**Kick-off: manipulator arm for the tracked rescue robot**

A university rescue team drives a tracked robot into collapsed-building courses. It needs a five-axis manipulator arm with a gripper and a sensor head, to examine a trapped person and hand over water. We build two a year, and students repair them with hand tools.

**Work**
- Carry a 0.5 kg bottle, up to 60 mm across, at 850 mm from the shoulder axis, with the deck tilted up to 30°.
- Turn 150° each way at the base. Raise the upper arm from level to upright. Tilt the hand 25° up and 90° down.
- Look 80° to each side without moving the bottle.
- Swing a quarter turn at the shoulder within 5 s, and a half turn at the base within 7 s.
- Sense picture, heat, carbon dioxide, sound and distance.

**Conditions**
- Dry dust and grit; nothing loose that rubble can catch.
- The stop button cuts motor and servo power. The arm must stay where it is and keep the bottle.
- After a restart it must know its pose without moving.
- Operators will press the hand on the ground. That must not break its drive.

**Vehicle**
- Mass up to 6 kg; turning base within a 260 mm circle.
- The deck takes six M5 screws from inside on a 120 mm circle, round a 45 mm opening. Our 37-way micro-D plug (MIL-DTL-83513, 2-56 jackscrews) mates 30 mm below the deck's top face.
- Supplies are 24 V for motors, 6 V for servos and 5 V for logic, 150 W in all, continuous. Motor drivers, computer and stop relay are in the vehicle.

This is a mid-priced machine: cost matters, but a failed run matters more. Processes and suppliers are open.

# The design

**What the stretched arm asks of each joint**

The worst case is the arm level with the bottle at its end. The bottle alone asks 0.5 kg × 9.81 × 0.95 m = 4.7 N m of the shoulder. I estimate 2.9 kg of links beyond the shoulder, centred about 0.47 m out, which adds 13 N m. That makes about 18 N m at the shoulder, 6 at the elbow and 1 at the wrist. With the deck tilted 30° sideways, the base must hold 18 × sin 30° = 9 N m.

**Links that fold past each other**

With both links in one plane, the elbow would stop when the tubes meet. I put the upper arm outside one shoulder cheek and bring the forearm back toward the middle. The tube axes are then 59.5 mm apart and the 54 mm sleeves pass with 5.5 mm between them. The elbow can turn 160° each way; past 155° the controller has to keep the gripper off the base disc.

The links are 440 and 364 mm long. From wrist to grip is 139 mm with the fingers fully open, so the reach is 943 mm.

Both tubes are 50 mm across with a 1 mm wall. Strength doesn't decide this: 39 N m on a section modulus of 1,850 mm³ is 21 MPa, and at most three times that at a pin hole, 63 MPa, where 6061-T6 yields at 240 MPa. The 48 mm bore has to hold a 32 mm elbow motor with cable bundles beside it.

**Holding still when the power is cut**

Base and shoulder need high torque, and their weight rests on the deck. Both get a 34:1 worm stage with an 18 mm worm and a bronze wheel. The lead angle is 4.8°, so at a friction of 0.1 it locks itself but passes only 0.435 of the power.

- **Base:** 0.81 N m × 34 × 0.435 = 12 N m, against 9.
- **Shoulder:** 0.92 N m × 68 × 0.96 × 0.435 = 26 N m, against 18. The 68 includes a 2:1 bevel pair.

A planetary motor on the shoulder axis would block the hollow shaft, which is the cables' way. So the worm stands upright in the far cheek and its motor lies in the base disc.

At the elbow a worm would need more than twice the motor power, and that weight would hang on the shoulder. I use a 2:1 bevel pair and a 3:1 spur pair, with a spring-applied brake on the motor. The 2.4 N m motor gives 14.4 N m before losses and 13 rated, against 6. The wrist has a 1.1 N m motor, a 2:1 bevel pair and a brake, for 2 N m against 1.

The drivers limit current to 1.5 times rated torque, so a blocked shoulder gives 39 N m. On the 58 mm ball circle of the slewing bearing that is 4 × 39 / 0.058 = 2.7 kN, and the bearing carries 5 kN.

**A wrist that gives way**

The wrist gear is squeezed between two bronze faces by a disc spring at 1.9 kN, and slips at 3.3 N m. At 150 mm that is 22 N on the gripper. The absolute encoder reads the shaft beyond the clutch, so a slip doesn't lose the angle.

The pivot stands 27 mm beyond the sleeve and 9 mm under the forearm's axis, to let the head swing clear.

**Gripper and head on one deck**

A head on its own mast would need another set of joints. I stand it on a pan servo in the gripper body, where it looks over the bottle and turns 90° each way.

Each finger hangs on parallel links, so the pads stay parallel up to 70 mm open. A second servo drives both fingers through a rod and two meshing gears. At 0.6 N m, with a 10 mm crank, a 16 mm lever and 50 mm links, each pad presses with about 10 N. Rubber pads then need a friction of 0.25 to hold 4.9 N.

The head carries a camera, two lamps, two infrared thermometers, a CO2 cell, an ultrasonic and an infrared ranger, and four microphones.

**Cables through the joints**

A wound cable at the base would need a hard stop, so I use a 36-circuit slip ring, 22 mm across, inside the base wheel's post. From the turntable three unbroken bundles run to elbow, wrist and head. All three pass through the shoulder shaft's 10 mm bore, and two go on through the elbow shaft's 11 mm bore. Having no connectors on the way saves room, but a damaged bundle must be drawn out whole.

**Making two a year**

No piece can repay tooling.

- **Milled 6061:** the bracket, clevis, root fittings, yoke and fork. In the bracket and clevis, bearing seats that share an axis are cut from one side. The shoulder's 32 mm far seat is reached through the near cheek's 33.5 mm bore.
- **Turned:** sleeves, posts and hollow shafts. The two joint shafts are 7075 because their walls are thin.
- **Case-hardened 16MnCr5:** worms, countershaft and elbow gear, with bearing seats and gear bore ground after hardening.
- **Laser-cut:** flat plates and links, with pivots reamed in a jig. The head frame is 1.5 mm 5052, folded at a 1.5 mm inside radius.
- **Printed nylon powder:** cheek cover, elbow cover, gear guard, fingers and lead clamps, whose shapes would be slow to mill.
- **Sawn tube:** bonded into the sleeves with 0.1 mm of glue all round. One pin at each end keeps the pitch axes parallel.

Gear motors, servos, bearings, encoders, slip ring and sensors are bought. A gear cutter finishes the worm wheels and bevel gears to order.

**Assembly and repair**

The turntable goes on the deck flange first, then post, wheel, slip ring and base drive. The shoulder is built aside with no wire to the turntable, bolted on from below, and its motor is plugged in through a 30 mm hatch. Upper tube, elbow, forearm tube, wrist, gripper and head follow in that order. The elbow's cover goes on over its clevis screws, and the plates on both root fittings once the wrist is on.

Under the elbow's cover, four screws free the elbow from the upper tube with its motor. Two hold the wrist yoke in its sleeve. The base and shoulder motors come out only with the arm off the vehicle.

**Check against the brief**

- **Payload and reach:** met by calculation: 943 mm against 850, with 26 N m against 18 at the shoulder. The link masses are estimates.
- **Tilted deck:** met, 12 N m against 9.
- **Bottle size:** met, 70 mm opening against 60. Grip on a wet bottle is to be tested.
- **Angles:** base 170° each way against 150°, upper arm level to upright and beyond, and head 90° each way against 80°, all met with one exception: a 60 mm bottle held at the middle of the pads must not rise more than 70 mm above that point, or a side microphone touches it near 67° of pan. Half a litre that wide is 177 mm tall and rises 88 mm when held at its middle, so the pads must grip it 25 mm above its middle, where it rises only 63 mm. The hand is set for 30° up and 100° down, against 25° and 90°, but I estimate only 2.5 mm of head clearance at full upward tilt, so that is to be tested.
- **Speed:** met. The shoulder takes 90 / 21 = 4.3 s against 5, and the base 180 / 30 = 6 s against 7.
- **Sensing:** all five kinds are fitted; performance is to be tested.
- **Mass:** estimated at 4.7 to 5.3 kg against 6, before the brakes and other parts still to be added, to be weighed.
- **Base circle:** to be checked once the two added brakes are chosen. The disc is 232 mm now, but even a 16 mm brake like the wrist's, behind the base motor, takes it to about 253 mm against 260.
- **Deck and plug:** met: six M5 nuts on the 120 mm circle, a boss 41 mm across its corners in the 45 mm opening, and a 37-way socket that mates 30 mm below the deck's top face.
- **Power:** only 2 W inside the limit at rated load, so to be measured with the new brakes. Motors and brakes take 4.95 A × 24 V, counting 0.15 A for each brake still to be added, stalled servos 24 W and logic 5 W, 148 W in all. All drives at their current limits together would draw about 200 W, so after 2 s above 150 W the controller must lower the limits to rated current.
- **Holding without power:** missed. The worms lock only while friction stays above about 0.08, and they have no brake. Both motors must get one; room in the disc is to be worked out, and so is the wiring, as the slip ring has only one free circuit. At the motor, the elbow's brake must hold 6 / (6 × 159) N m = 6.3 mN m and the wrist's 1 / (2 × 370) N m = 1.4 mN m; neither order states a brake torque yet, and both must. The fingers are held only by friction in the servo's gears, which is the weakest point here. A spring must press each pad with at least 10 N, and the servo open against it; the spring's place and the servo's torque are to be worked out.
- **Pose after restart:** met, at the four arm joints by absolute encoders. Plain servos would report no angle at the head's pan and the gripper, so both servos bring out their potentiometer's voltage on a fourth wire, and the head board reads it.
- **Pressing on the ground:** the clutch protects the wrist drive when the hand is pushed up or down. It can't help when the push runs straight along the arm. What that puts on the elbow and shoulder drives is to be worked out, then tested.
- **Dust:** missed at the slewing bearing and the wrist's gears; the rest is to be tested. Bearings are mostly sealed, but the elbow gears would lie open between the clevis cheeks. A printed cover round the clevis keeps grit and fingers out of them. The slewing bearing still needs a seal, and the wrist's bevel gears a guard that also closes them from below.
- **Snagging:** met along the tubes and at the two root fittings, where the bundles would cross an open pocket: its side walls are solid, and a 1 mm plate closes its slope. Missed at the wrist, where the head cable and two servo leads need free loops. The sensor leads in the open-sided head can catch too. The head needs side covers, whose fastening and room at full upward tilt are to be worked out, and the loops a stretch sleeve, to be tested at every angle.
- **Repair:** met with spares. The motors come out with hand tools, but the tubes are bonded, and a joint shaft and its root fitting are reamed as a pair, so making those needs a workshop. Each arm is therefore delivered with both tubes bonded into spare sleeves, and both shafts reamed with spare root fittings, which hand tools can fit.
- **Cost:** not costed; bought units and machining must be priced before release.

**An arm that may sag over a trapped person**

The model that follows lacks the base and shoulder brakes, the finger springs, the head's side covers, the loops' sleeve, the slewing bearing's seal and the closed wrist guard. The brakes and springs hold up its release; the rest must be in before delivery.

design.py (build123d, millimetres) builds the pieces and their assembly, and ends with product, the parts list, where each made piece names the folder of its shop programs. Its other words: bodies: what moves as one, the first standing still; joins: how the copies of a body hold; joints: a tree, each at 0 in the pose drawn; loops: pins that close a linkage; couples: gears, screws, belts and cables; cables: drawn only; order: each copy with the way it comes from, and how far; show: about six seconds of the product at work; stands: false if it is held, hung or bolted down; mounted: what a wall, door or bench holds; yearly: how many are made in a year; spec: the ratings, loads, sizes and flows of such a product; drives: what moves each axis; tools: tool points with their payload; tolerances: datums, sizes and fits that matter, by piece. Part 1 of 5:

FILE: design.py
import math
from collections import namedtuple
from functools import cache

from build123d import *


# ---------------------------------------------------------------- pose
SHOULDER_LEAN = 34.4  # upper arm, forward of upright
ELBOW_BEND = 35.6
WRIST_BEND = 26
PAN = 33
SPREAD = 23.5  # finger links, out from straight ahead

# ---------------------------------------------------------------- standard sizes
PITCH = {2: 0.4, 2.5: 0.45, 3: 0.5, 4: 0.7, 5: 0.8}  # ISO 261 coarse
CLEAR = {2: 2.2, 2.5: 2.9, 3: 3.4, 4: 4.5, 5: 5.5}  # ISO 273
CAP_HEAD = {2: 3.8, 2.5: 4.5, 3: 5.5, 4: 7, 5: 8.5}  # ISO 4762
BUTTON_HEAD = {2.5: (4.7, 1.4), 3: (5.7, 1.65), 4: (7.6, 2.2), 5: (9.5, 2.75)}  # ISO 7380
LOCK_NUT = {3: (5.5, 2.4, 4), 4: (7, 3.2, 5)}  # ISO 10511: across flats, height of the hexagon and of the whole
SUNK_HEAD = 2.24  # ISO 10642, times the thread
HEX_KEY = {2: 1.5, 2.5: 2, 3: 2.5, 4: 3, 5: 4}
B687, B688, B696, B6900 = (7, 14, 5), (8, 16, 5), (6, 15, 5), (10, 22, 6)  # ISO 15: bore, outside, width
B6802, B6804, B6805 = (15, 24, 5), (20, 32, 7), (25, 37, 7)
B7900, B3901 = (10, 22, 6), (12, 24, 10)  # angular contact, in one row and in two
HK1010, NEEDLES = (10, 14, 10), (18, 1.5, 0.5)  # ISO 3245 drawn cup: its needles, their diameter, and its wall
CIRCLIP = {20: (19, 1.2, 4, 2.6, 2)}  # DIN 471: groove, thickness, lug, back, plier hole
E_CLIP = (2.3, 6, 0.6)  # DIN 6799: groove, outside, thickness
CLINCH = {2.5: (4.2, 6.3, 1.5), 5: (6.4, 8.7, 2)}  # self-clinching nuts: hole, outside, height
SLIP = 0.04  # comes off a spigot or journal
PRESS, CAP_PRESS = 0.02, 0.06
SEAT = 0.01  # m5 on a small bearing's journal, N7 in its housing
NIP = 0.2  # a clamped ring stands so far proud of its seat; it may be 0.12 narrower than its name
LEAD_IN, EDGE = 0.5, 0.3
WAY_R, SERVO_R, PLUG_BACK_R = 3.5, 2.6, 2.8  # corners of milled windows
PRESSURE_ANGLE = 20
MicroD = namedtuple("MicroD", "ways flange screws body")  # MIL-DTL-83513: lengths of flange and body, and between the screws
DECK_MICRO_D, ARM_MICRO_D = MicroD(37, 37.7, 32.13, 27.9), MicroD(31, 33.9, 28.32, 24.1)
MICRO_FLANGE, MICRO_BODY, MICRO_SHELL, MICRO_PITCH, SOLDER_CUPS = (7.9, 2.4), (6.9, 4.7), (6.3, 4.9), 1.27, (2.2, 2.5)  # widths and heights
JACKPOST, JACKSCREW, JACK_THREAD = (3.2, 4.9, 6), (3.6, 2.6, 5.6), (2.18, 0.454, 3.9)  # across flats, height, stud; head, its height, shank; 2-56 UNC, and its depth

# ---------------------------------------------------------------- base
DISC_D, DISC_H = 232, 30
FLANGE_Z, FLANGE_D, FLANGE_T, MOUNT_PCD = 30, 136, 4, 120  # on the vehicle's deck: six M5 from inside, into clinch nuts
FLANGE_WAIST, FLANGE_SCALLOP = 96, 25  # between the nuts
DISC_Z, DISC_WALL, DISC_RIM, DISC_HOLE = FLANGE_Z + 17, 2, 1.5, 66
DISC_TOP = DISC_Z + DISC_H
CEILING = DISC_TOP - DISC_WALL
SOCKET_DEPTH, SOCKET_PLAY = 1, 0.3  # the bracket's square seat in the disc
SOCKET_RELIEF = 2.1  # at the seat's corners
SLEW, SLEW_Z = (50, 66, 8), FLANGE_Z + 7  # four-point bearing
SLEW_TOP = SLEW_Z + SLEW[2]
SLEW_SHOULDER, SLEW_LIP, SLEW_BALL, SLEW_BALLS = 54, 62.5, 4, 26
POST_BORE, POST_PCD, POST_NECK, POST_WAY, POST_FLANGE = 25, 33, 40, 22.4, 5  # the flange clamps the bearing's inner ring
PLUG_BOSS, PLUG_Z, PLUG_BACK = (40, 12), 7.3, (28.5, 8)  # carries the base connector through the deck; the slip ring's leads fold away inside it
STATOR, STATOR_Z, STATOR_SCREWS = (22, 42), FLANGE_Z + 5, [(0, -8.5), (0, 8.5)]  # slip ring
ROTOR, ROTOR_TANG = (16, 7), (10, 4.6, 2.5)  # its head, and the tang by which the bracket turns it
TABLE_D, TABLE_HUB, TABLE_SPIGOT, TABLE_Z, TABLE_TOP = 128, 79, 114, FLANGE_Z + 11.5, FLANGE_Z + 17.5
TABLE_LEDGE = 3  # round the spigot, under the floor
CLAMP_D, CLAMP_BORE, CLAMP_T, CLAMP_PCD = 82, 61, 2.5, 73
FLOOR_T, FLOOR_PCD, FLOOR_ANGLES = 0.8, 121, (30, 110, 210, 285)  # sheet that closes the disc
PILLARS, PILLAR_D, HEAD_ROOM = [(36, -36), (32, 31), (-37, 11), (-32, -31)], 10, 9.5  # the first is the worm block
PILLAR_L = CEILING - TABLE_TOP
DRIVE_Z = TABLE_TOP + PILLAR_L / 2  # axis of both motors in the disc
BASE_RING, READER_ANGLE, READER_SCREWS, READER_LIFT, READER_T = (40, 46, 3), 200, [(37, -5), (37, 5)], 3, 4  # absolute encoder
ARM_SOCKET_AT, SOCKET_POST, SOCKET_POST_NECK = (-50, -1), (6, 34), (4, 6)  # the arm's harness plugs in here, on two posts: diameters and lengths
DISC_WINDOW = (-55, -43.5, 37)  # the socket rises through it, under the cheek cover: from x, to x, length
HATCH = (112, -31)  # in the floor, along and beside the shoulder motor, to reach its lead; a nylon plug closes it
HOLE_PLUG_HOLE = 30  # hole in the panel
HOLE_PLUG_HEAD = 35  # head diameter
HOLE_PLUG_TALL = 1.5  # head height above the panel
HOLE_PLUG_CROWN = 0.3  # how much of that is domed
HOLE_PLUG_DEEP = 10.1  # depth behind the panel's front
HOLE_PLUG_PANEL_MIN = 0.8  # thinnest panel
HOLE_PLUG_PANEL_MAX = 3.2  # thickest panel
HOLE_PLUG_WALL = 1.35  # finger thickness
HOLE_PLUG_FINGERS = 6  # fingers

# worm stages of base and shoulder: 34 to 1, self-locking; all gears run in lithium EP2 grease
WORM_MODULE, WHEEL_TEETH, WORM_D, WORM_GAP, WORM_HALF, WORM_NECK = 1.5, 34, 18, 1.1, 9, 12.5
WORM_LEAD, WORM_TIP, WORM_ROOT = math.pi * WORM_MODULE, WORM_D + 2 * WORM_MODULE, WORM_D - 2.5 * WORM_MODULE
WORM_CENTRES = (WORM_MODULE * WHEEL_TEETH + WORM_D) / 2
WHEEL_D, BASE_WHEEL_W, SHOULDER_WHEEL_W, WHEEL_HUB, WHEEL_BACKLASH = 55, 12, 13, (32, 3), 0.05
WHEEL_RIM, WHEEL_WEB = 42, 5  # inside its rim a wheel is thinner
BLOCK_END, BLOCK_LIP, BLOCK_NEAR, BLOCK_FACE = -29, 1, 14.7, 22.8  # along the base worm
BLOCK_FAR = BLOCK_END + B3901[2] + BLOCK_LIP
BLOCK_IN, BLOCK_BACK, BLOCK_OUT, BLOCK_BLEND = -11, 11.5, 21.5, 3.2  # across it
BLOCK_SCREWS, BLOCK_DOWELS, DOWEL_L = [(-9.5, 16.5), (9.5, 16.5)], [(-17.5, 16), (17.5, 16)], 32  # the dowels set the centre distance
THRUST_PLATE, THRUST_SCREWS = (27, 3), 21  # holds the base worm's bearing: side and thickness, screws' square
MOUNT_HEADING, MOUNT_WALL, MOUNT_FACE, MOUNT_T = 16, 19.3, 34, 4.5  # shoulder motor, from the worm's axis
MOUNT_D, MOUNT_CIRCLE, MOUNT_PLAY = 36, 28, 0.3
SHIM_T = 0.5

# gear motors, ordered with a cross hole in the shaft: reach and pin_at are from the mounting face
Motor = namedtuple("Motor", "d gear can_d can tail boss pcd screw shaft reach pin_at pin brake", defaults=((0, 0),))
BASE_MOTOR = Motor(26, 30, 26, 43, 5, 15, 20, 3, 6, 17, 10.8, 2.5)
SHOULDER_MOTOR = Motor(26, 30, 26, 47, 7, 15, 20, 3, 6, 23, 17, 2.5)
ELBOW_MOTOR = Motor(32, 43, 26, 57, 8, 21, 26, 3, 6, 21, 6.5, 2.5, (28, 22))
WRIST_MOTOR = Motor(22, 38, 22, 34, 7, 14, 19, 2, 4, 15, 4.7, 1.5, (20, 16))
MOTOR_BOSS_H, MOTOR_THREAD = 2, 7

# bevel gears, finished to these sizes by the gear cutter: mount is from the apex to the hub's back, front to the web, pin_at to the cross hole
Bevel = namedtuple("Bevel", "module teeth mate face shift mount front hub bore pin_at pin", defaults=(0, 0))
SHOULDER_BEVEL = Bevel(1, 28, 14, 4.5, -0.3, 13, 5.5, 13, 8, 10.5, 2.5)
SHOULDER_PINION = Bevel(1, 14, 28, 4.5, 0.3, 20, 10.2, 10, 6, 17, 2.5)
ELBOW_BEVEL = SHOULDER_BEVEL._replace(mount=13.2, hub=14, bore=B6900[0])
ELBOW_PINION = SHOULDER_PINION._replace(mount=30.5, pin_at=27.5)  # its long hub runs on needles, right behind the teeth
WRIST_GEAR = Bevel(0.8, 30, 15, 4, -0.3, 7.5, 4.8, 0, 12)  # it has no hub, and is held by the slip clutch
WRIST_PINION = Bevel(0.8, 15, 30, 4, 0.3, 22.6, 8.6, B687[0] + SEAT, 4, 20.3, 1.5)  # its long hub runs in a bearing
BEVEL_BACKLASH = 0.07  # of the module, on each gear

# ---------------------------------------------------------------- shoulder
BRACKET_W, BRACKET_L, BRACKET_GAP, BRACKET_R = 84, 82, 40, 30
BRACKET_FLOOR, BRACKET_AXIS = 13, 61  # above its underside
BRACKET_Z = DISC_TOP - SOCKET_DEPTH
SHOULDER_Z = BRACKET_Z + BRACKET_AXIS
HUB_D = 30
WHEEL_ROOM, WORM_X, WHEEL_SHIM = 56, -35, (20, 28, 1.5)  # in the far cheek; the shim lies between the wheel and its bearing
TOWER_D, TOWER_TOP, TOWER_BLEND = 27, 24.5, 7.2  # the far cheek's rear end houses the worm
WORM_SEATS = (-57, 16)  # of its two bearings, from the shoulder axis
FLOOR_POCKET, POCKET_H, POCKET_R, TANG_SLOT = (BRACKET_GAP, 75), 9, 5.2, (11, 5, 2)  # from below
CHEEK_POCKETS = [((30.5, -2.5), (16, 57), 39.5), ((-28.75, -10), (12.5, 32), 31)]  # from below: middle, size, depth
COVER_T, COVER_R, COVER_DOME, COVER_TAIL, COVER_DUCT = 1.5, 29.5, (24, 8), (34, 47), (7.5, 16)
COVER_BOX, COVER_SCREWS = (37, -38), [(-32.5, 8), (-13, -31), (13, -31)]  # the box takes the arm's plug: inner length, and its roof
SHOULDER_RING, READER_SIZE, HEAD_SCREWS = (WHEEL_HUB[0], 38, 3), (13, 35.5), [(-3.5, -32), (3.5, -32)]  # absolute encoder; its head is set by a feeler gauge before the cover goes on
RETAINER_D, RETAINER_BORE, RETAINER_T, RETAINER_PCD = 52, 30.5, 2, 44
SHOULDER_BORE, ELBOW_BORE, SHAFT_FLANGE, SHAFT_FLANGE_T, SHAFT_PILOT, SHAFT_PCD = 10, 11, 48, 3.5, 1, 39
SHAFT_SCREWS, SHAFT_DOWELS = (45, 135, 180, 225, 315), (90, 270)  # angles from the arm
SHOULDER_KEY, ELBOW_KEY = (6, 16, 3.5, 2.8), (4, 12, 2.45, 1.8)  # DIN 6885: width, length, depth in shaft and hub
JOINT_GAP = 3

# ---------------------------------------------------------------- links
UPPER_ARM, FOREARM = 440, 364
ROOT_W, ROOT_TOP, ROOT_CHEEK, ROOT_TOE = 56, 57, 9, 4  # the toe is where the gussets run out
ROOT_PLATE, ROOT_GUSSET = 6, 5
ROOT_LAND, ROOT_CORNER, ROOT_BLEND = 1, 5.5, 7.5  # the plate's edge is blunt and inside corners are round
ROOT_COVER, ROOT_COVER_AT = (3.5, 69, 1), (12, 60)  # closes the pocket: from, to, thickness; its screws; all along the gussets' slope
ROOT_HOLE, ROOT_WAY = 24, (12, -6, 7, 26, 1.5)  # cable way: width, start, break-through, end, skin
TUBE_D = 50
TUBE_WALL, GLUE_GAP, TUBE_PLAY = 1, 0.2, 0.3
TUBE_PIN, TUBE_PIN_AT = (3, 4), 30  # a pin through sleeve and tube, so far from the tube's end, keeps the pitch axes parallel
SLEEVE_D, ROOT_SLEEVE_L, ELBOW_SLEEVE_L, WRIST_SLEEVE_L = 54, 47, 48, 53
SLEEVE_RING, SLEEVE_HOLE, SLEEVE_SCREWS, BULKHEAD = 7, 33, 28, 10
GROMMET_PCD, GROMMET_HOLE = 12, 3.4  # in each root, a slit grommet grips the bundles

# ---------------------------------------------------------------- elbow
CLEVIS_W, CLEVIS_L, CLEVIS_DROP, CLEVIS_CHEEK, CLEVIS_FLOOR = 57, 56, 54, 10, 9
CUP_D, CUP_X, CAP_PROUD = 28, 6.5, 1.5
GEAR_MODULE, GEAR_TEETH, GEAR_X, GEAR_W = 1, 45, -8, 12
COUNTER_TEETH, GEAR_SHIFT, GEAR_BACKLASH, GEAR_RECESS = 15, 0.3, 0.05, (27, 36.5, 9)  # the recess faces the inner cheek
COUNTER_Z = -GEAR_MODULE * (GEAR_TEETH + COUNTER_TEETH) / 2
CUP_RIB, CUP_WINDOW, CAP_SPIGOT = (21.5, 3.5), (18, 26, 14), 1.8
CUP_DIMPLE, CAP_NOTCH = (4.2, 0.8), (4, 0.7)  # the set screw, only snug, stands in the dimple and places the cup; a notch to pry the cap off by
ELBOW_WAY_X, SLEEVE_WAY_X, ELBOW_WAY_Y, ELBOW_WAY_D = 23.2, 21.8, (-3.5, 3.5), 6  # cable holes up the outer cheek, and through the sleeve
COUNTER_COLLAR, COUNTER_BOSS, BOSS_BLEND, DRIVE_SPIGOT = 12, 13.5, 9.2, 20
CLEVIS_SCREWS = [(-13, -16.7), (-13, 16.7), (9, -19), (9, 19)]  # a key reaches them on each side of the gear
ELBOW_RING, ELBOW_BOARD = (14, 20, 2.5), (13, 23.9, 1.6)  # absolute encoder
ELBOW_COVER_T, ELBOW_COVER_FOOT, ELBOW_COVER_SCREW_Z = 1.4, -48, -40  # keeps grit and fingers out of the gears

# ---------------------------------------------------------------- wrist
WRIST_OUT, WRIST_DROP, YOKE_D = 27, 9, 48  # the pivot lies beyond the sleeve and under its axis, so that the head swings clear
YOKE_BASE, YOKE_W, YOKE_GAP, YOKE_R, YOKE_THROAT, YOKE_WEB = 6, 38, 26, 11, 14, 11
YOKE_SCREWS, YOKE_PLINTH, WRIST_HOLE = [(-15, 11), (15, 11)], (24.5, 3), 23.5  # the plinth closes the motor's room
HEAD_WAY, HEAD_WAY_D, LEAD_WAY, LEAD_WAY_D = (0, 16), 6, (11.3, -0.5), 3  # for the head's cable and the wrist encoder's lead
LUG_AT, LUG_T, LUG_R, LUG_HEEL, FORK_SCREWS, FORK_SCREW_Y = (1.5, -10.7), 6, 8, 4, (-20, 10, 38), -23
LUG_SHIM = (8, 10, 0.5)  # bonded to each lug, on a mandrel through both; it bears on an inner ring only
LUG_X = YOKE_W / 2 + LUG_SHIM[2]
WRIST_HEAD, PINION_COLLAR = (13, 10, 2.5), 9  # the shaft's head, whose flats lie in a slot of the left lug
WRIST_HEAD_PLAY = 0.2  # comes off the flats, which only line up the cross holes
WRIST_RING, WRIST_BOARD, RING_HUB = (10, 15, 2.5), (11, 22, 1.6), (14, 2, 8)  # absolute encoder, and its hub's collar: diameter, from, to
# Slip clutch: a disc spring squeezes the wrist gear between a bronze sleeve and a bronze plate with 1.9 kN. Its nut is set on the bench to slip at 3.3 N m, and secured with thread locker
CLUTCH_FLANGE, CLUTCH_SPAN, CLUTCH_PIN_AT, CLUTCH_FLATS, CLUTCH_PITCH = 15, (-12.8, 1.8), -1.5, 10.5, 0.75  # along the wrist's shaft
CLUTCH_PLATE, CLUTCH_NUT = (23, 1.5), (14, 2)  # outside and thickness
DISC_SPRING, SPRING_FREE, SPRING_FITTED = (12.2, 23, 1.25), 1.85, 1.5  # DIN 2093: bore, outside, thickness; heights
GUARD_R, GUARD_T, GUARD_FOOT, GUARD_SCREWS = 13, 1.4, (-22, -15), [(-15.5, -18.5), (15.5, -18.5)]  # keeps the cables out of the bevel pair

# ---------------------------------------------------------------- gripper, from a point over the wrist pivot
DECK_W, DECK_FRONT, DECK_BACK, DECK_Z, DECK_T, DECK_R = 94, -67, 15, -22, 3, 8
GRIP_X, GRIP_W, GRIP_NOSE, GRIP_R, GRIP_PLATE, GRIP_H = 20.5, 50, -92, 8, 2, 23.5
GRIP_Z = DECK_Z + GRIP_PLATE
GRIP_TOP = GRIP_Z + GRIP_H
BODY_FRONT, BODY_BACK, TOP_PLATE_BACK, BAR_BACK, BAR_TOP = -67, -27, -51, -18.5, -9
BODY_NOTCH, BODY_NOTCH_Z = (39, -37), -10
BODY_SCREWS = [(GRIP_X - 8, -61), (GRIP_X + 8, -61), (GRIP_X - 20, -30.3), (GRIP_X + 14, -30.3)]
BRIDGE_X, BRIDGE_W, LEAD_SLOT = -19, 27, (4, -16)  # carries the pan servo's outer ear
EAR_PLAY = 0.5  # beyond its inner ear
POST_D, POSTS = 9, [(GRIP_X - 18.5, -72), (GRIP_X + 18.5, -72)]
PIVOT_Y, PIVOT_PITCH = -81, 13
PIVOTS = [(GRIP_X + (k - 1.5) * PIVOT_PITCH, PIVOT_Y) for k in range(4)]
LINK_L, LINK_W, LINK_T, LINK_GAP, LINK_Z = 50, 7, 4, 12, -9.5
STUB_D, JOURNAL_D, BUSH_BORE, LINK_DOWEL = 4, 3, 4.5, (4.3, 1.5)
FINGER_MODULE, FINGER_TEETH, FINGER_BACKLASH = 0.5, 26, 0.04
FINGER_L, FINGER_T, JAW_T, JAW_H, JAW_BACK, JAW_L, PAD_T = 42, 5, 3, 24, 3, 38, 1.5
LEVER, CRANK, CRANK_ANGLE, ROD_T, GRIP_SERVO = 16, 10, 12, 1.5, (-36, -33, -12)
PAN_AT = (GRIP_X, -44, 13.5)
LEAD_CLAMP, LEAD_PITCH, LEAD_GRIP, FORK_CLAMP_AT = (10, 9.6, 3.5), 5.6, 1.3, (-5, -22.1)  # holds both servo leads, on the fork and again under the head; its grooves are so deep

# low-profile standard servo, from the underside of its ears
SERVO_L, SERVO_W, SERVO_EARS, SERVO_EAR_T, SERVO_UP, SERVO_DOWN, SERVO_AXIS = 40.4, 20, 54.5, 2.5, 10, 15, 10.1
SERVO_HOLES, SERVO_WINDOW, SERVO_COLLAR, SPLINE = (49.5, 10), (42, 21), (13, 1.6), (5.9, 3.8)  # 25 teeth
SERVO_MID = SERVO_AXIS - SERVO_L / 2
SPLINE_TOP = SERVO_UP + SERVO_COLLAR[1] + SPLINE[1]
HORN_TOP, HORN_D, HORN_T, HORN_PCD = SPLINE_TOP + 4.7, 20, 6, 14
EAR_Z = PAN_AT[2] - HORN_TOP

# ---------------------------------------------------------------- head, from the pan axis
HEAD_W, HEAD_H, HEAD_D, HEAD_FLOOR, SHEET = 87, 68.811, 59.597, 68, 1.5
BEND_R = 1.5  # inside the folds
FACE_Y = -31.5
BACK_Y = FACE_Y + HEAD_D
BACK_DROP, TAIL_W, TAIL_L, TAIL_END, TAIL_DROP, TAIL_MIC, RELIEF = 26, 10, 106, 16, 23, 12, 3
WING_Z, WING_W, WING_ANGLE, WING_MIC, WING_R = 56.5, 15, 45, 9.5, 3
CAMERA, CAMERA_D, CAMERA_SCREWS = (0, 16), 18, [(-4.5, 13.7), (4.5, 13.7)]
LAMPS, LAMP_D = [(-23.7, 20.5), (23.7, 20.5)], 12
FACE_MIC, COLLAR_D, COLLAR_L, COLLAR_SPIGOT, MIC = (-31.5, 9), 12, 12, 6, (6, 5)
RANGER, RANGER_LENS, RANGER_EARS = (-19.7, 39), (29.5, 8.4), 37
SONAR, SONAR_PITCH, SONAR_D, SONAR_SCREWS = (20.7, 51.3), 22.5, 16, [(18, 8.5), (18, -8.5), (-18, 8.5)]
THERMOMETER, THERMOMETER_D, THERMOMETER_SCREWS = (-9, 52), 9, [(5.5, -4.2), (5.5, 4.2)]
BROW_X, BROW_H, BROW_LEAN, BROW_FOOT, BROW_R = (-20, 38), 20, 27, 14, 2.5
BROW_THERMOMETER, CO2, CO2_D, CO2_L, CO2_GAUZE, CO2_NECK, CO2_SCREWS = (-9, 11), (16.7, 11), 20, 18, 16, 12, [(-14.8, 0), (14.8, 0)]
BROW_SCREWS, TOP_HOLE, KEY_HOLE, MODULE_GAP, PCB_T = [(-14, 9.5), (32, 9.5)], (8, (0, -13)), 4, 4, 1.6
BOARD_W, BOARD_WAIST, BOARD_H, BOARD_Z, BOARD_GAP = 80, 66, 46, 43, 6
BOARD_SCREWS = [(-36, 16), (36, 16), (-14, 5), (14, 5)]
SOCKETS = {  # on the head board
    "arm": (2, -18.5), "pan": (-16, -18.5), "grip": (-26, -18.5), "tail mic": (0, 18), "face mic": (-27, -11), "left lamp": (-17, -11), "camera": (8, -11), "right lamp": (25, -11),
    "ranger": (-26, -3), "sonar": (24, -3), "left mic": (-27, 18), "thermometer": (-24, 10.5), "brow thermometer": (-12, 18), "co2": (12, 18), "right mic": (27, 18)}
REAR_SOCKETS, SOCKET_H = ("tail mic",), 4.3
P_CLIP, P_CLIP_SCREW, P_CLIP_END, P_CLIP_Y = (6, 10, 1.2), 11, 16, 25  # grips the head's cable on the floor: bore, width, band; from the cable to the screw and the legs' end
HEAD_CLAMP_AT, FLOOR_GROMMET = (17, 135), 18  # the servo leads' clamp: radius and angle; so far beyond it they rise through the floor
CABLE_D, LEAD_D, WIRE_D = 3.5, 1.5, 0.8  # braided bundles, thin leads and single wires

# ---------------------------------------------------------------- helpers
UP, DOWN, RIGHT, LEFT, REAR, FRONT = (0, 0, 1), (0, 0, -1), (1, 0, 0), (-1, 0, 0), (0, 1, 0), (0, -1, 0)
ON, UNDER = (Align.CENTER, Align.CENTER, Align.MIN), (Align.CENTER, Align.CENTER, Align.MAX)
Holes = namedtuple("Holes", "kind d depth way points through", defaults=(True,))  # kind: drill, flat, ream, tap or sink; way points out of the piece


def sin(degrees):
    return math.sin(math.radians(degrees))


def cos(degrees):
    return math.cos(math.radians(degrees))


def at(origin, z, x=None):
    return Location(Plane(origin, x_dir=x, z_dir=z))


def spot(frame, *point):
    return tuple((frame * Pos(*point)).position)


def way(frame, *direction):
    return tuple((frame * Pos(*direction)).position - frame.position)


def circle_of(d, angles, start=0):
    """Points on a bolt circle: at the angles listed, or so many evenly spaced."""
    angles = [start + 360 * k / angles for k in range(angles)] if isinstance(angles, int) else angles
    return [(d / 2 * cos(a), d / 2 * sin(a)) for a in angles]


def square_of(w, h=None):
    return [(i * w / 2, j * (h or w) / 2) for i, j in ((1, 1), (-1, 1), (-1, -1), (1, -1))]


def level(points, z):
    return [(x, y, z) for x, y in points]


def side(x, points, dz=0):
    return [(x, y, z + dz) for y, z in points]


def tap_runout(d):
    return 1.5 * PITCH[d] + 0.2


def bore(table):
    """Cuts a table of holes."""
    for h in table:
        with Locations(*[at(p, h.way) for p in h.points]):
            Cylinder((CLEAR[h.d] if h.kind == "sink" else h.d) / 2, h.depth, align=UNDER, mode=Mode.SUBTRACT)
            if h.kind == "sink":
                Cone(h.d / 2, SUNK_HEAD * h.d / 2, (SUNK_HEAD - 1) * h.d / 2, align=UNDER, mode=Mode.SUBTRACT)
            if h.kind == "tap" and not h.through:
                Cylinder((h.d - PITCH[h.d]) / 2, h.depth + tap_runout(h.d), align=UNDER, mode=Mode.SUBTRACT)


def seats(frame, holes, lift=0):
    """Where the screws or pins of a row of holes stand."""
    return [frame * at(p, holes.way) * Pos(0, 0, lift) for p in holes.points]


def contour(profile):
    """(radius, z) round a turned piece, from corners (diameter, z) or (diameter, z, chamfer)."""
    corners, points = [Vector(p[0] / 2, p[1]) for p in profile], []
    for k, (p, here) in enumerate(zip(profile, corners)):
        beside = (corners[k - 1], corners[(k + 1) % len(corners)])
        points += [here + (other - here).normalized() * p[2] for other in beside] if len(p) > 2 else [here]
    return [(p.X, p.Y) for p in points]


def half_section(profile):
    with BuildSketch(Plane.XZ) as section:
        Polygon(*contour(profile), align=None)
    return section.sketch


def ring_profile(inner, outer, low, high, edge=EDGE):
    return [(inner, low, edge), (outer, low, edge), (outer, high, edge), (inner, high, edge)]


def turned(profile, table=()):
    with BuildPart() as piece:
        revolve(half_section(profile), Axis.Z)
        bore(table)
    return piece.part


def plate(outline, thickness, table=()):
    with BuildPart() as piece:
        extrude(outline, amount=thickness, dir=UP)
        bore(table)
    return piece.part


def slab(x, y, z, mode=Mode.ADD):
    with Locations((x[0], y[0], z[0])):
        Box(x[1] - x[0], y[1] - y[0], z[1] - z[0], align=Align.MIN, mode=mode)


def peg(d, low, high, points=((0, 0),), mode=Mode.ADD):
    with Locations(*level(points, low)):
        Cylinder(d / 2, high - low, align=ON, mode=mode)


def strip(points, plane):
    """The section of bent sheet, along its middle line."""
    with BuildSketch(plane) as section:
        with BuildLine():
            FilletPolyline(*points, radius=BEND_R + SHEET / 2)
        trace(line_width=SHEET)
    return section.sketch


# ---------------------------------------------------------------- gear teeth
def half_tooth(radius, pitch_radius, thickness):
    """Half the angle, in radians, that an involute tooth fills at a radius."""
    involute = lambda r: math.tan(a := math.acos(min(1, pitch_radius * cos(PRESSURE_ANGLE) / r))) - a
    return thickness / 2 / pitch_radius + involute(pitch_radius) - involute(radius)


def gear_outline(module, teeth, backlash, shift=0):
    """Involute teeth, the first on +x."""
    pitch = module * teeth / 2
    radii = [pitch + (shift + h) * module for h in (-1.25, 0, 1)]
    thickness = math.pi * pitch / teeth + 2 * shift * module * math.tan(math.radians(PRESSURE_ANGLE)) - backlash
    halves = [math.degrees(half_tooth(r, pitch, thickness)) for r in radii]
    flank = lambda k, hand: [(r * cos(360 * k / teeth + hand * h), r * sin(360 * k / teeth + hand * h)) for r, h in zip(radii, halves)]
    with BuildSketch() as outline:
        with BuildLine():
            for k in range(teeth):
                ThreePointArc(*flank(k, -1))
                Line(flank(k, -1)[-1], flank(k, 1)[-1])
                ThreePointArc(*flank(k, 1))
                Line(flank(k, 1)[0], flank(k + 1, -1)[0])
        make_face()
    return outline.sketch


def worm_wheel(profile):
    """A throated, right-handed wheel about z = 0, with a tooth on +x."""
    # each gap is lofted through sections along the worm's thread
    pitch = WORM_MODULE * WHEEL_TEETH / 2
    radii = [pitch + h * WORM_MODULE for h in (-1.25, 0, 1.3)]
    halves = [math.pi / WHEEL_TEETH - half_tooth(r, pitch, WORM_LEAD / 2 - WHEEL_BACKLASH) for r in radii]
    worm_axis, sections = at((WORM_CENTRES, 0, 0), REAR, LEFT), []
    for turn, ease in ((-50, 0.45), (-25, 0.15), (0, 0), (25, 0.15), (50, 0.45)):
        flank = [(WORM_CENTRES - r * math.cos(h), r * math.sin(h) + ease) for r, h in zip(radii, halves)]
        with BuildSketch(Plane.XZ) as gap:
            with BuildLine():
                ThreePointArc(*flank)
                ThreePointArc(*[(u, -v) for u, v in flank])
                for u, v in (flank[0], flank[-1]):
                    Line((u, v), (u, -v))
            make_face()
        sections.append(worm_axis * Pos(0, 0, WORM_LEAD * turn / 360) * Rot(0, 0, turn) * gap.sketch)
    with BuildPart() as space:
        loft(sections)
    with BuildPart() as wheel:
        revolve(half_section(profile), Axis.Z)
        Torus(WORM_CENTRES, WORM_D / 2 - WORM_MODULE, mode=Mode.SUBTRACT)
        with PolarLocations(0, WHEEL_TEETH, 180 / WHEEL_TEETH):
            add(space.part, mode=Mode.SUBTRACT)
    return wheel.part


def worm_grooves():
    """A right-handed groove, one turn at a time, that crosses +x at z = 0."""
    depth = (WORM_TIP - WORM_ROOT) / 2 + 0.3
    mouth = WORM_GAP / 2 + depth * math.tan(math.radians(PRESSURE_ANGLE))
    with BuildSketch(Plane.XZ) as gap:
        Polygon((WORM_ROOT / 2, -WORM_GAP / 2), (WORM_ROOT / 2 + depth, -mouth), (WORM_ROOT / 2 + depth, mouth), (WORM_ROOT / 2, WORM_GAP / 2), align=None)
    turn = Solid.sweep(gap.sketch.face(), Edge.make_helix(WORM_LEAD, WORM_LEAD, WORM_ROOT / 2), is_frenet=True)
    return [Pos(0, 0, k * WORM_LEAD) * turn for k in range(-3, 3)]


def bevel_gear(g):
    """Straight bevel gear with its apex at the origin, its hub toward -z and a tooth on +x."""
    cone, radius = math.degrees(math.atan2(g.teeth, g.mate)), g.module * g.teeth / 2
    slant, virtual = radius / sin(cone), radius / cos(cone)
    tip, root, inner = g.module * (1 + g.shift), g.module * (g.shift - 1.25), 1 - g.face / slant
    corner = lambda h, k=1: (2 * k * (radius + h * cos(cone)), k * (h * sin(cone) - slant * cos(cone)))
    heel = corner(root - 0.5 * g.module)
    thickness = g.module * (math.pi / 2 + 2 * g.shift * math.tan(math.radians(PRESSURE_ANGLE)) - BEVEL_BACKLASH)
    half_gap = lambda h: math.pi * g.module / 2 / virtual - half_tooth(virtual + h, virtual, thickness)
    flank = [((virtual + h) * math.sin(half_gap(h)), (virtual + h) * math.cos(half_gap(h)) - virtual) for h in (root, (root + tip) / 2, tip + 0.25 * g.module)]
    toe = corner((slant * cos(cone) - g.front / inner) / sin(cone), inner)
    with BuildSketch() as gap:
        with BuildLine():
            ThreePointArc(*flank)
            ThreePointArc(*[(-u, v) for u, v in flank])
            for u, v in (flank[0], flank[-1]):
                Line((u, v), (-u, v))
        make_face()
    back = Plane((radius, 0, -slant * cos(cone)), x_dir=(0, 1, 0), z_dir=(-sin(cone), 0, cos(cone)))
    back = back if back.y_dir.X > 0 else Plane(back.origin, x_dir=(0, -1, 0), z_dir=back.z_dir)
    with BuildPart() as space:
        loft([Plane(back.origin * k, back.x_dir, back.z_dir) * gap.sketch.scale(k, about=(0, 0, 0)) for k in (inner - 0.05, 1.05)], ruled=True)
    with BuildPart() as gear:
        hub = [(g.hub, -g.mount, EDGE), (g.hub, heel[1]), *([heel] if heel[0] > g.hub else [])] if g.hub else [corner((slant * cos(cone) - g.mount) / sin(cone))]
        revolve(half_section([(g.bore, -g.mount, EDGE), *hub, corner(tip), corner(tip, inner), toe, (g.bore, -g.front, EDGE)]), Axis.Z)
        with PolarLocations(0, g.teeth, 180 / g.teeth):
            add(space.part, mode=Mode.SUBTRACT)
        if g.pin:
            bore([Holes("drill", g.pin, g.hub, RIGHT, [(g.hub / 2, 0, -g.pin_at)])])
    return gear.part


def azimuth(frame, direction):
    return math.degrees(math.atan2(Vector(direction).dot(Vector(way(frame, *REAR))), Vector(direction).dot(Vector(way(frame, *RIGHT)))))


def worm_in_mesh(wheel, worm):
    """The worm's place, turned into mesh with its wheel, and its turns for one of the wheel."""
    toward = worm.position - wheel.position
    hand = round(Vector(way(wheel, *UP)).cross(toward.normalized()).dot(Vector(way(worm, *UP))))
    off = math.remainder(-azimuth(wheel, toward), 360 / WHEEL_TEETH)
    return worm * Rot(0, 0, azimuth(worm, -toward) - hand * off * WHEEL_TEETH), -hand * WHEEL_TEETH


def in_mesh(gear, pinion, teeth, mate, to_pinion, to_gear):
    """The place of a pinion, turned by less than a tooth into mesh with its gear."""
    off = math.remainder(-azimuth(gear, to_pinion), 360 / mate)
    return pinion * Rot(0, 0, math.remainder(azimuth(pinion, to_gear) - off * mate / teeth + 180 / teeth, 360 / teeth))


def bevel_in_mesh(gear, pinion, g):
    return in_mesh(gear, pinion, g.teeth, g.mate, way(pinion, *DOWN), way(gear, *DOWN))


# ---------------------------------------------------------------- frames of the links
BLOCK = Rot(0, 0, math.degrees(math.atan2(PILLARS[0][1], PILLARS[0][0])) - 90) * Pos(0, WORM_CENTRES, DRIVE_Z)
MOUNT = Pos(WORM_X, WORM_CENTRES, DRIVE_Z) * Rot(0, 0, MOUNT_HEADING)
READER = Pos(0, 0, TABLE_TOP + READER_LIFT) * Rot(0, 0, READER_ANGLE)
ARM_SOCKET = Pos(*ARM_SOCKET_AT, TABLE_TOP + SOCKET_POST[1]) * Rot(0, 0, 90)
BRACKET = Pos(0, 0, SHOULDER_Z)
UPPER = BRACKET * Pos(BRACKET_W / 2 + JOINT_GAP + ROOT_W / 2, 0, 0) * Rot(SHOULDER_LEAN, 0, 0)
ELBOW = UPPER * Pos(0, 0, UPPER_ARM)
FORE = ELBOW * Pos(-CLEVIS_W / 2 - JOINT_GAP - ROOT_W / 2, 0, 0) * Rot(ELBOW_BEND, 0, 0)
YOKE = FORE * Pos(0, 0, FOREARM)
PIVOT = YOKE * Pos(0, -WRIST_DROP, 0)
WRIST = PIVOT * Rot(WRIST_BEND - 90, 0, 0) * Pos(0, -LUG_AT[0], -LUG_AT[1])
HEAD = WRIST * Pos(PAN_AT) * Rot(0, 0, PAN)
ROOTS = [UPPER, FORE * Rot(0, 0, 180)]


# ================================================================ base
FLANGE_TOP = FLANGE_Z + FLANGE_T
FLANGE_PROFILE = [(0, PLUG_Z), (PLUG_BOSS[0] + 2, PLUG_Z), (PLUG_BOSS[0] + 2, FLANGE_Z), (FLANGE_D, FLANGE_Z, LEAD_IN), (FLANGE_D, FLANGE_TOP, LEAD_IN), (SLEW_SHOULDER, FLANGE_TOP), (SLEW_SHOULDER, SLEW_Z, EDGE),
                  (SLEW[0], SLEW_Z), (SLEW[0], SLEW_TOP - NIP, LEAD_IN), (POST_BORE, SLEW_TOP - NIP, LEAD_IN), (POST_BORE, STATOR_Z), (0, STATOR_Z)]
SCALLOPS = circle_of(FLANGE_WAIST + 2 * FLANGE_SCALLOP, 6, 30)
# The wheel's screws are reached from the vehicle. Taken out, they let the flange turn until its holes uncover the bracket's screws, wherever the base has stopped.
FLANGE_HOLES = [Holes("drill", CLINCH[5][0], FLANGE_T, DOWN, level(circle_of(MOUNT_PCD, 6), FLANGE_Z)),
                Holes("flat", HEAD_ROOM, FLANGE_T, DOWN, level(PILLARS, FLANGE_Z)),
                Holes("drill", CLEAR[4], SLEW_TOP - FLANGE_Z, DOWN, level(circle_of(POST_PCD, 4, 45), FLANGE_Z)),
                Holes("tap", 2, 5, DOWN, level(circle_of(DECK_MICRO_D.screws, 2), PLUG_Z), False),
                Holes("drill", CLEAR[2], STATOR_Z - FLANGE_Z, DOWN, level(STATOR_SCREWS, FLANGE_Z))]


def make_deck_flange():
    with BuildPart() as flange:
        revolve(half_section(FLANGE_PROFILE), Axis.Z)
        with BuildSketch(Plane.XY.offset(PLUG_Z)):
            Circle(FLANGE_D / 2)
            RectangleRounded(*PLUG_BOSS, 2, mode=Mode.SUBTRACT)
        extrude(amount=FLANGE_Z - PLUG_Z, mode=Mode.SUBTRACT)
        with BuildSketch(Plane.XY.offset(PLUG_Z)):
            RectangleRounded(*PLUG_BACK, PLUG_BACK_R)
        extrude(amount=STATOR_Z - PLUG_Z, mode=Mode.SUBTRACT)
        peg(2 * FLANGE_SCALLOP, FLANGE_Z, FLANGE_TOP, SCALLOPS, Mode.SUBTRACT)
        bore(FLANGE_HOLES)
    return flange.part


FLOOR_SEAT, TABLE_FOOT = TABLE_TOP - FLOOR_T, SLEW_Z + NIP
SOCKET_POSTS = [spot(ARM_SOCKET, *p)[:2] for p in circle_of(ARM_MICRO_D.screws, 2)]
TABLE_PROFILE = [(SLEW[1], TABLE_FOOT, LEAD_IN), (TABLE_HUB, TABLE_FOOT, EDGE), (TABLE_HUB, TABLE_Z), (TABLE_SPIGOT - 1, TABLE_Z, EDGE), (TABLE_SPIGOT - 1, FLOOR_SEAT - TABLE_LEDGE), (TABLE_D, FLOOR_SEAT - TABLE_LEDGE, EDGE),
                 (TABLE_D, FLOOR_SEAT, EDGE), (TABLE_SPIGOT, FLOOR_SEAT), (TABLE_SPIGOT, TABLE_TOP, EDGE), (SLEW_LIP, TABLE_TOP, EDGE), (SLEW_LIP, SLEW_TOP), (SLEW[1], SLEW_TOP)]
TABLE_HOLES = [Holes("flat", HEAD_ROOM, TABLE_Z - TABLE_FOOT, DOWN, level(PILLARS[2:3], TABLE_FOOT), False),
               Holes("tap", 3, TABLE_TOP - TABLE_FOOT, DOWN, level(circle_of(CLAMP_PCD, 6), TABLE_FOOT)),
               Holes("drill", CLEAR[5], TABLE_TOP - TABLE_Z, DOWN, level(PILLARS, TABLE_Z)),
               Holes("tap", 4, TABLE_TOP - TABLE_Z, DOWN, level([spot(BLOCK, *p)[:2] for p in BLOCK_SCREWS], TABLE_Z)),
               Holes("ream", 4 - PRESS, TABLE_TOP - TABLE_Z, DOWN, level([spot(BLOCK, *p)[:2] for p in BLOCK_DOWELS], TABLE_Z)),
               Holes("tap", 3, TABLE_LEDGE, DOWN, level(circle_of(FLOOR_PCD, FLOOR_ANGLES), FLOOR_SEAT - TABLE_LEDGE)),
               Holes("tap", 2.5, TABLE_TOP - TABLE_FOOT, DOWN, level([spot(READER, *p)[:2] for p in READER_SCREWS], TABLE_FOOT)),
               Holes("drill", CLEAR[3], TABLE_TOP - TABLE_Z, DOWN, level(SOCKET_POSTS, TABLE_Z))]


def make_turntable():
    return turned(TABLE_PROFILE, TABLE_HOLES)


CLAMP_HOLES = [Holes("sink", 3, CLAMP_T, DOWN, level(circle_of(CLAMP_PCD, 6), 0))]


def clamp_ring_outline():
    with BuildSketch() as outline:
        Circle(CLAMP_D / 2)
        Circle(CLAMP_BORE / 2, mode=Mode.SUBTRACT)
        with Locations(*PILLARS[1:]):
            Circle(HEAD_ROOM / 2, mode=Mode.SUBTRACT)
    return outline.sketch


def make_clamp_ring():
    return plate(clamp_ring_outline(), CLAMP_T, CLAMP_HOLES)


BASE_WHEEL_Z = DRIVE_Z - BASE_WHEEL_W / 2
POST_PROFILE = [(POST_WAY, SLEW_TOP - 2, EDGE), (POST_BORE - SLIP, SLEW_TOP - 2, LEAD_IN), (POST_BORE - SLIP, SLEW_TOP), (SLEW_SHOULDER, SLEW_TOP, EDGE), (SLEW_SHOULDER, SLEW_TOP + POST_FLANGE, 1),
                (POST_NECK - SLIP, SLEW_TOP + POST_FLANGE), (POST_NECK - SLIP, BASE_WHEEL_Z, LEAD_IN), (POST_BORE - SLIP, BASE_WHEEL_Z), (POST_BORE - SLIP, DRIVE_Z, LEAD_IN), (POST_WAY, DRIVE_Z, EDGE)]
POST_HOLES = [Holes("drill", CLEAR[4], BASE_WHEEL_Z - SLEW_TOP, UP, level(circle_of(POST_PCD, 4, 45), BASE_WHEEL_Z))]


def make_wheel_post():
    return turned(POST_PROFILE, POST_HOLES)


def wheel_bore(d, low, high):
    return half_section([(0, low), (d + 2 * LEAD_IN, low), (d, low + LEAD_IN), (d, high - LEAD_IN), (d + 2 * LEAD_IN, high), (0, high)])


BASE_WEB_TOP = WHEEL_WEB + 1 - BASE_WHEEL_W / 2


def make_base_wheel():
    low, high = -BASE_WHEEL_W / 2, BASE_WHEEL_W / 2
    with BuildPart() as wheel:
        add(worm_wheel([(POST_BORE, low, LEAD_IN), (WHEEL_D, low), (WHEEL_D, high), (WHEEL_RIM, high), (WHEEL_RIM, BASE_WEB_TOP), (POST_BORE, BASE_WEB_TOP, LEAD_IN)]))
        peg(4, low, high, circle_of(POST_PCD, 4, 45), Mode.SUBTRACT)
    return wheel.part


WORM_SHOULDER, WORM_END, WORM_NOSE = 14, BLOCK_END + 0.2, BLOCK_NEAR - 0.5
WORM_SLOT = (BASE_MOTOR.pin + 0.1, 4)  # the motor shaft's cross pin drives in it, and takes no thrust
WORM_THREAD = [(WORM_TIP, -WORM_HALF), (WORM_TIP, WORM_HALF), (WORM_NECK, WORM_HALF)]
BASE_WORM_PROFILE = [(0, WORM_END), (B3901[0] + SEAT, WORM_END, LEAD_IN), (B3901[0] + SEAT, BLOCK_END + B3901[2]), (WORM_SHOULDER, BLOCK_END + B3901[2]), (WORM_SHOULDER, -WORM_HALF),
                     *WORM_THREAD, (WORM_NECK, WORM_NOSE, EDGE), (0, WORM_NOSE)]
BASE_WORM_HOLES = [Holes("ream", BASE_MOTOR.shaft, WORM_NOSE - BLOCK_FACE + BASE_MOTOR.reach + 1, UP, [(0, 0, WORM_NOSE)], False),
                   Holes("tap", 5, 10.5, DOWN, [(0, 0, WORM_END)], False)]


def worm(profile, table):
    """Its flanks are case-hardened and polished, and its journals ground."""
    with BuildPart() as piece:
        revolve(half_section(profile), Axis.Z)
        for groove in worm_grooves():
            add(groove, mode=Mode.SUBTRACT)
        bore(table)
    return piece.part


def make_base_worm():
    with BuildPart() as piece:
        add(worm(BASE_WORM_PROFILE, BASE_WORM_HOLES))
        slab((-WORM_SLOT[0] / 2, WORM_SLOT[0] / 2), (-WORM_NECK, WORM_NECK), (WORM_NOSE - WORM_SLOT[1], WORM_NOSE), Mode.SUBTRACT)
    return piece.part


B688_LIP, B696_LIP, B6900_LIP, B3901_LIP, HOUSING_15, HOUSING_16 = 14, 13, 19.5, 21.5, B696[1] - SEAT, B688[1] - SEAT
BLOCK_SEAT, BLOCK_MOUTH = BLOCK_FACE - MOTOR_BOSS_H - EDGE - B696[2], BLOCK_END + NIP
BLOCK_HOLES = [Holes("drill", CLEAR[3], BLOCK_FACE - BLOCK_MOUTH, RIGHT, side(BLOCK_FACE, circle_of(BASE_MOTOR.pcd, 2, 90))),
               Holes("flat", 8, 8.5, UP, level(BLOCK_SCREWS, PILLAR_L / 2), False),
               Holes("drill", CLEAR[4], PILLAR_L, UP, level(BLOCK_SCREWS, PILLAR_L / 2)),
               Holes("drill", CLEAR[5], PILLAR_L, UP, [(0, math.hypot(*PILLARS[0]) - WORM_CENTRES, PILLAR_L / 2)]),
               Holes("ream", 4, PILLAR_L, UP, level(BLOCK_DOWELS, PILLAR_L / 2)),
               Holes("tap", 2.5, 7.6, LEFT, side(BLOCK_MOUTH, square_of(THRUST_SCREWS)), False)]


def seat_cut(d, low, high, mouth):
    """A bore along z with a lead-in at its mouth, which is the low or the high end."""
    step = LEAD_IN if mouth == low else -LEAD_IN
    floor = high if mouth == low else low
    return half_section([(0, mouth), (d + 2 * LEAD_IN, mouth), (d, mouth + step), (d, floor), (0, floor)])


def cross_bore(d, low, high, mouth=None, y=0, z=0):
    """A bore along x, from low to high."""
    with BuildPart() as room:
        revolve(half_section([(0, low), (d, low), (d, high), (0, high)]) if mouth is None else seat_cut(d, low, high, mouth), Axis.Z)
    return at((0, y, z), RIGHT, REAR) * room.part


def make_worm_block():
    half = PILLAR_L / 2
    with BuildPart() as block:
        with BuildSketch(Plane.XY.offset(-half)) as plan:
            Polygon((BLOCK_MOUTH, -half), (BLOCK_FAR - 1, -half), (BLOCK_FAR, 1 - half), (BLOCK_FAR, BLOCK_BACK), (BLOCK_NEAR, BLOCK_BACK), (BLOCK_NEAR, BLOCK_IN),
                    (BLOCK_FACE, BLOCK_IN), (BLOCK_FACE, BLOCK_OUT), (BLOCK_MOUTH + 7, BLOCK_OUT), (BLOCK_MOUTH, BLOCK_OUT - 7), align=None)
            fillet(plan.vertices().filter_by(lambda v: abs(v.Y - BLOCK_BACK) < 0.1), BLOCK_BLEND)
        extrude(amount=PILLAR_L)
        add(cross_bore(B3901_LIP, BLOCK_MOUTH, BLOCK_FAR + BLOCK_BLEND), mode=Mode.SUBTRACT)
        add(cross_bore(B3901[1], BLOCK_MOUTH, BLOCK_END + B3901[2], BLOCK_MOUTH), mode=Mode.SUBTRACT)
        add(cross_bore(B696_LIP, BLOCK_NEAR, BLOCK_FACE), mode=Mode.SUBTRACT)
        add(cross_bore(HOUSING_15, BLOCK_SEAT, BLOCK_FACE, BLOCK_FACE), mode=Mode.SUBTRACT)
        bore(BLOCK_HOLES)
    return block.part


THRUST_HOLES = [Holes("drill", CLEAR[2.5], THRUST_PLATE[1], UP, level(square_of(THRUST_SCREWS), THRUST_PLATE[1]))]

def thrust_plate_outline():
    with BuildSketch() as outline:
        RectangleRounded(THRUST_PLATE[0], THRUST_PLATE[0], (THRUST_PLATE[0] - THRUST_SCREWS) / 2)
        Circle(B3901_LIP / 2, mode=Mode.SUBTRACT)
    return outline.sketch


def make_thrust_plate():
    return plate(thrust_plate_outline(), THRUST_PLATE[1], THRUST_HOLES)


# The mount hangs from the bracket, and its spigot enters the worm's bore: that places the bevel pair, and carries the worm's lower bearing.
MOUNT_TOP, MOUNT_HALF, MOUNT_SEAT = BRACKET_Z - DRIVE_Z, SHOULDER_MOTOR.d / 2, MOUNT_WALL + 1
MOUNT_SPIGOT, MOUNT_BORE = SHOULDER_Z - DRIVE_Z + WORM_SEATS[0] - SHIM_T, 17
MOUNT_SCREWS = circle_of(MOUNT_CIRCLE, 3, 60)
MOUNT_HOLES = [Holes("drill", CLEAR[3], MOUNT_FACE - MOUNT_WALL, RIGHT, side(MOUNT_FACE, circle_of(SHOULDER_MOTOR.pcd, 4, 45))),
               Holes("sink", 3, MOUNT_T, DOWN, level(MOUNT_SCREWS, MOUNT_TOP - MOUNT_T))]


def mount_plan(play=0):
    with BuildSketch() as plan:
        Circle(MOUNT_D / 2 + play)
        with Locations(((MOUNT_FACE + play) / 2, 0)):
            Rectangle(MOUNT_FACE + play, 2 * (MOUNT_HALF + play))
        fillet(plan.vertices().filter_by(lambda v: 0 < v.X < MOUNT_WALL and abs(v.Y) > 1), 5.2)
        fillet(plan.vertices().group_by(Axis.X)[-1], 2.2)
    return plan.sketch


def make_motor_mount():
    with BuildPart() as mount:
        extrude(Pos(0, 0, -MOUNT_HALF) * mount_plan(), amount=MOUNT_HALF + MOUNT_TOP)
        slab((-MOUNT_D, MOUNT_WALL), (-MOUNT_D, MOUNT_D), (-MOUNT_HALF, MOUNT_TOP - MOUNT_T), Mode.SUBTRACT)
        revolve(half_section([(0, MOUNT_TOP), (B7900[1] - SLIP, MOUNT_TOP), (B7900[1] - SLIP, MOUNT_SPIGOT, LEAD_IN), (0, MOUNT_SPIGOT)]), Axis.Z)
        peg(MOUNT_BORE, MOUNT_TOP - MOUNT_T, MOUNT_SPIGOT, mode=Mode.SUBTRACT)
        add(cross_bore(B696_LIP, MOUNT_WALL, MOUNT_FACE), mode=Mode.SUBTRACT)
        add(cross_bore(HOUSING_15, MOUNT_SEAT, MOUNT_FACE, MOUNT_FACE), mode=Mode.SUBTRACT)
        bore(MOUNT_HOLES)
    return mount.part


PILLAR_PROFILE = ring_profile(CLEAR[5], PILLAR_D, 0, PILLAR_L)


def make_pillar():
    return turned(PILLAR_PROFILE)


NECK_FROM = SOCKET_POST[1] - SOCKET_POST_NECK[1]
SOCKET_POST_PROFILE = [(0, 0), (SOCKET_POST[0], 0, EDGE), (SOCKET_POST[0], NECK_FROM - 1), (SOCKET_POST_NECK[0], NECK_FROM), (SOCKET_POST_NECK[0], SOCKET_POST[1], 0.2), (0, SOCKET_POST[1])]
SOCKET_POST_HOLES = [Holes("tap", 2, 5, UP, [(0, 0, SOCKET_POST[1])], False), Holes("tap", 3, 7, DOWN, [(0, 0, 0)], False)]


def make_socket_post():
    return turned(SOCKET_POST_PROFILE, SOCKET_POST_HOLES)


HATCH_AT = spot(MOUNT, *HATCH)[:2]


def disc_floor_outline():
    with BuildSketch() as outline:
        Circle(DISC_D / 2 - DISC_RIM - 0.4)
        Circle(TABLE_SPIGOT / 2 + 0.3, mode=Mode.SUBTRACT)
        with Locations(*circle_of(FLOOR_PCD, FLOOR_ANGLES)):
            Circle(CLEAR[3] / 2, mode=Mode.SUBTRACT)
        with Locations(HATCH_AT):
            Circle(HOLE_PLUG_HOLE / 2, mode=Mode.SUBTRACT)
    return outline.sketch


def make_disc_floor():
    return plate(disc_floor_outline(), FLOOR_T)


DISC_PROFILE = [(DISC_D - 2 * DISC_RIM, DISC_Z, EDGE), (DISC_D, DISC_Z, EDGE), (DISC_D, DISC_TOP, LEAD_IN), (DISC_HOLE, DISC_TOP), (DISC_HOLE, CEILING, EDGE), (DISC_D - 2 * DISC_RIM, CEILING)]
DISC_HOLES = [Holes("drill", CLEAR[5], BRACKET_Z - CEILING, UP, level(PILLARS, BRACKET_Z))]
WORM_AT = (WORM_X, WORM_CENTRES)


def bracket_foot(play=0):
    """The bracket's plan at its floor: a rectangle, and a round pad for the motor mount."""
    with BuildSketch() as foot:
        Rectangle(BRACKET_W + play, BRACKET_L + play)
        with Locations(WORM_AT):
            Circle((MOUNT_D + play) / 2)
        fillet(foot.vertices().filter_by(lambda v: math.dist((v.X, v.Y), WORM_AT) < MOUNT_D), TOWER_BLEND)
    return foot.sketch


def make_disc():
    with BuildPart() as disc:
        revolve(half_section(DISC_PROFILE), Axis.Z)
        with BuildSketch(Plane.XY.offset(BRACKET_Z)):
            add(bracket_foot(SOCKET_PLAY))
            with Locations(*square_of(BRACKET_W - SOCKET_RELIEF, BRACKET_L - SOCKET_RELIEF)):
                Circle(SOCKET_RELIEF)
        extrude(amount=SOCKET_DEPTH, mode=Mode.SUBTRACT)
        extrude(MOUNT * Pos(0, 0, CEILING - DRIVE_Z) * mount_plan(MOUNT_PLAY), amount=DISC_WALL, mode=Mode.SUBTRACT)
        with BuildSketch(Plane.XY.offset(CEILING)):
            with Locations((DISC_WINDOW[0], ARM_SOCKET_AT[1])):
                RectangleRounded(DISC_WINDOW[1] - DISC_WINDOW[0], DISC_WINDOW[2], SERVO_R, align=(Align.MIN, Align.CENTER))
        extrude(amount=DISC_WALL, mode=Mode.SUBTRACT)
        bore(DISC_HOLES)
    return disc.part


# ================================================================ shoulder
CHEEK_X, FAR_SEAT = BRACKET_W / 2, -BRACKET_GAP / 2 - B6804[2]
NEAR_SEAT, NEAR_LIP, FAR_LIP = CHEEK_X - RETAINER_T - B6805[2], 33.5, 29.5  # lips behind the 6805 and 6804
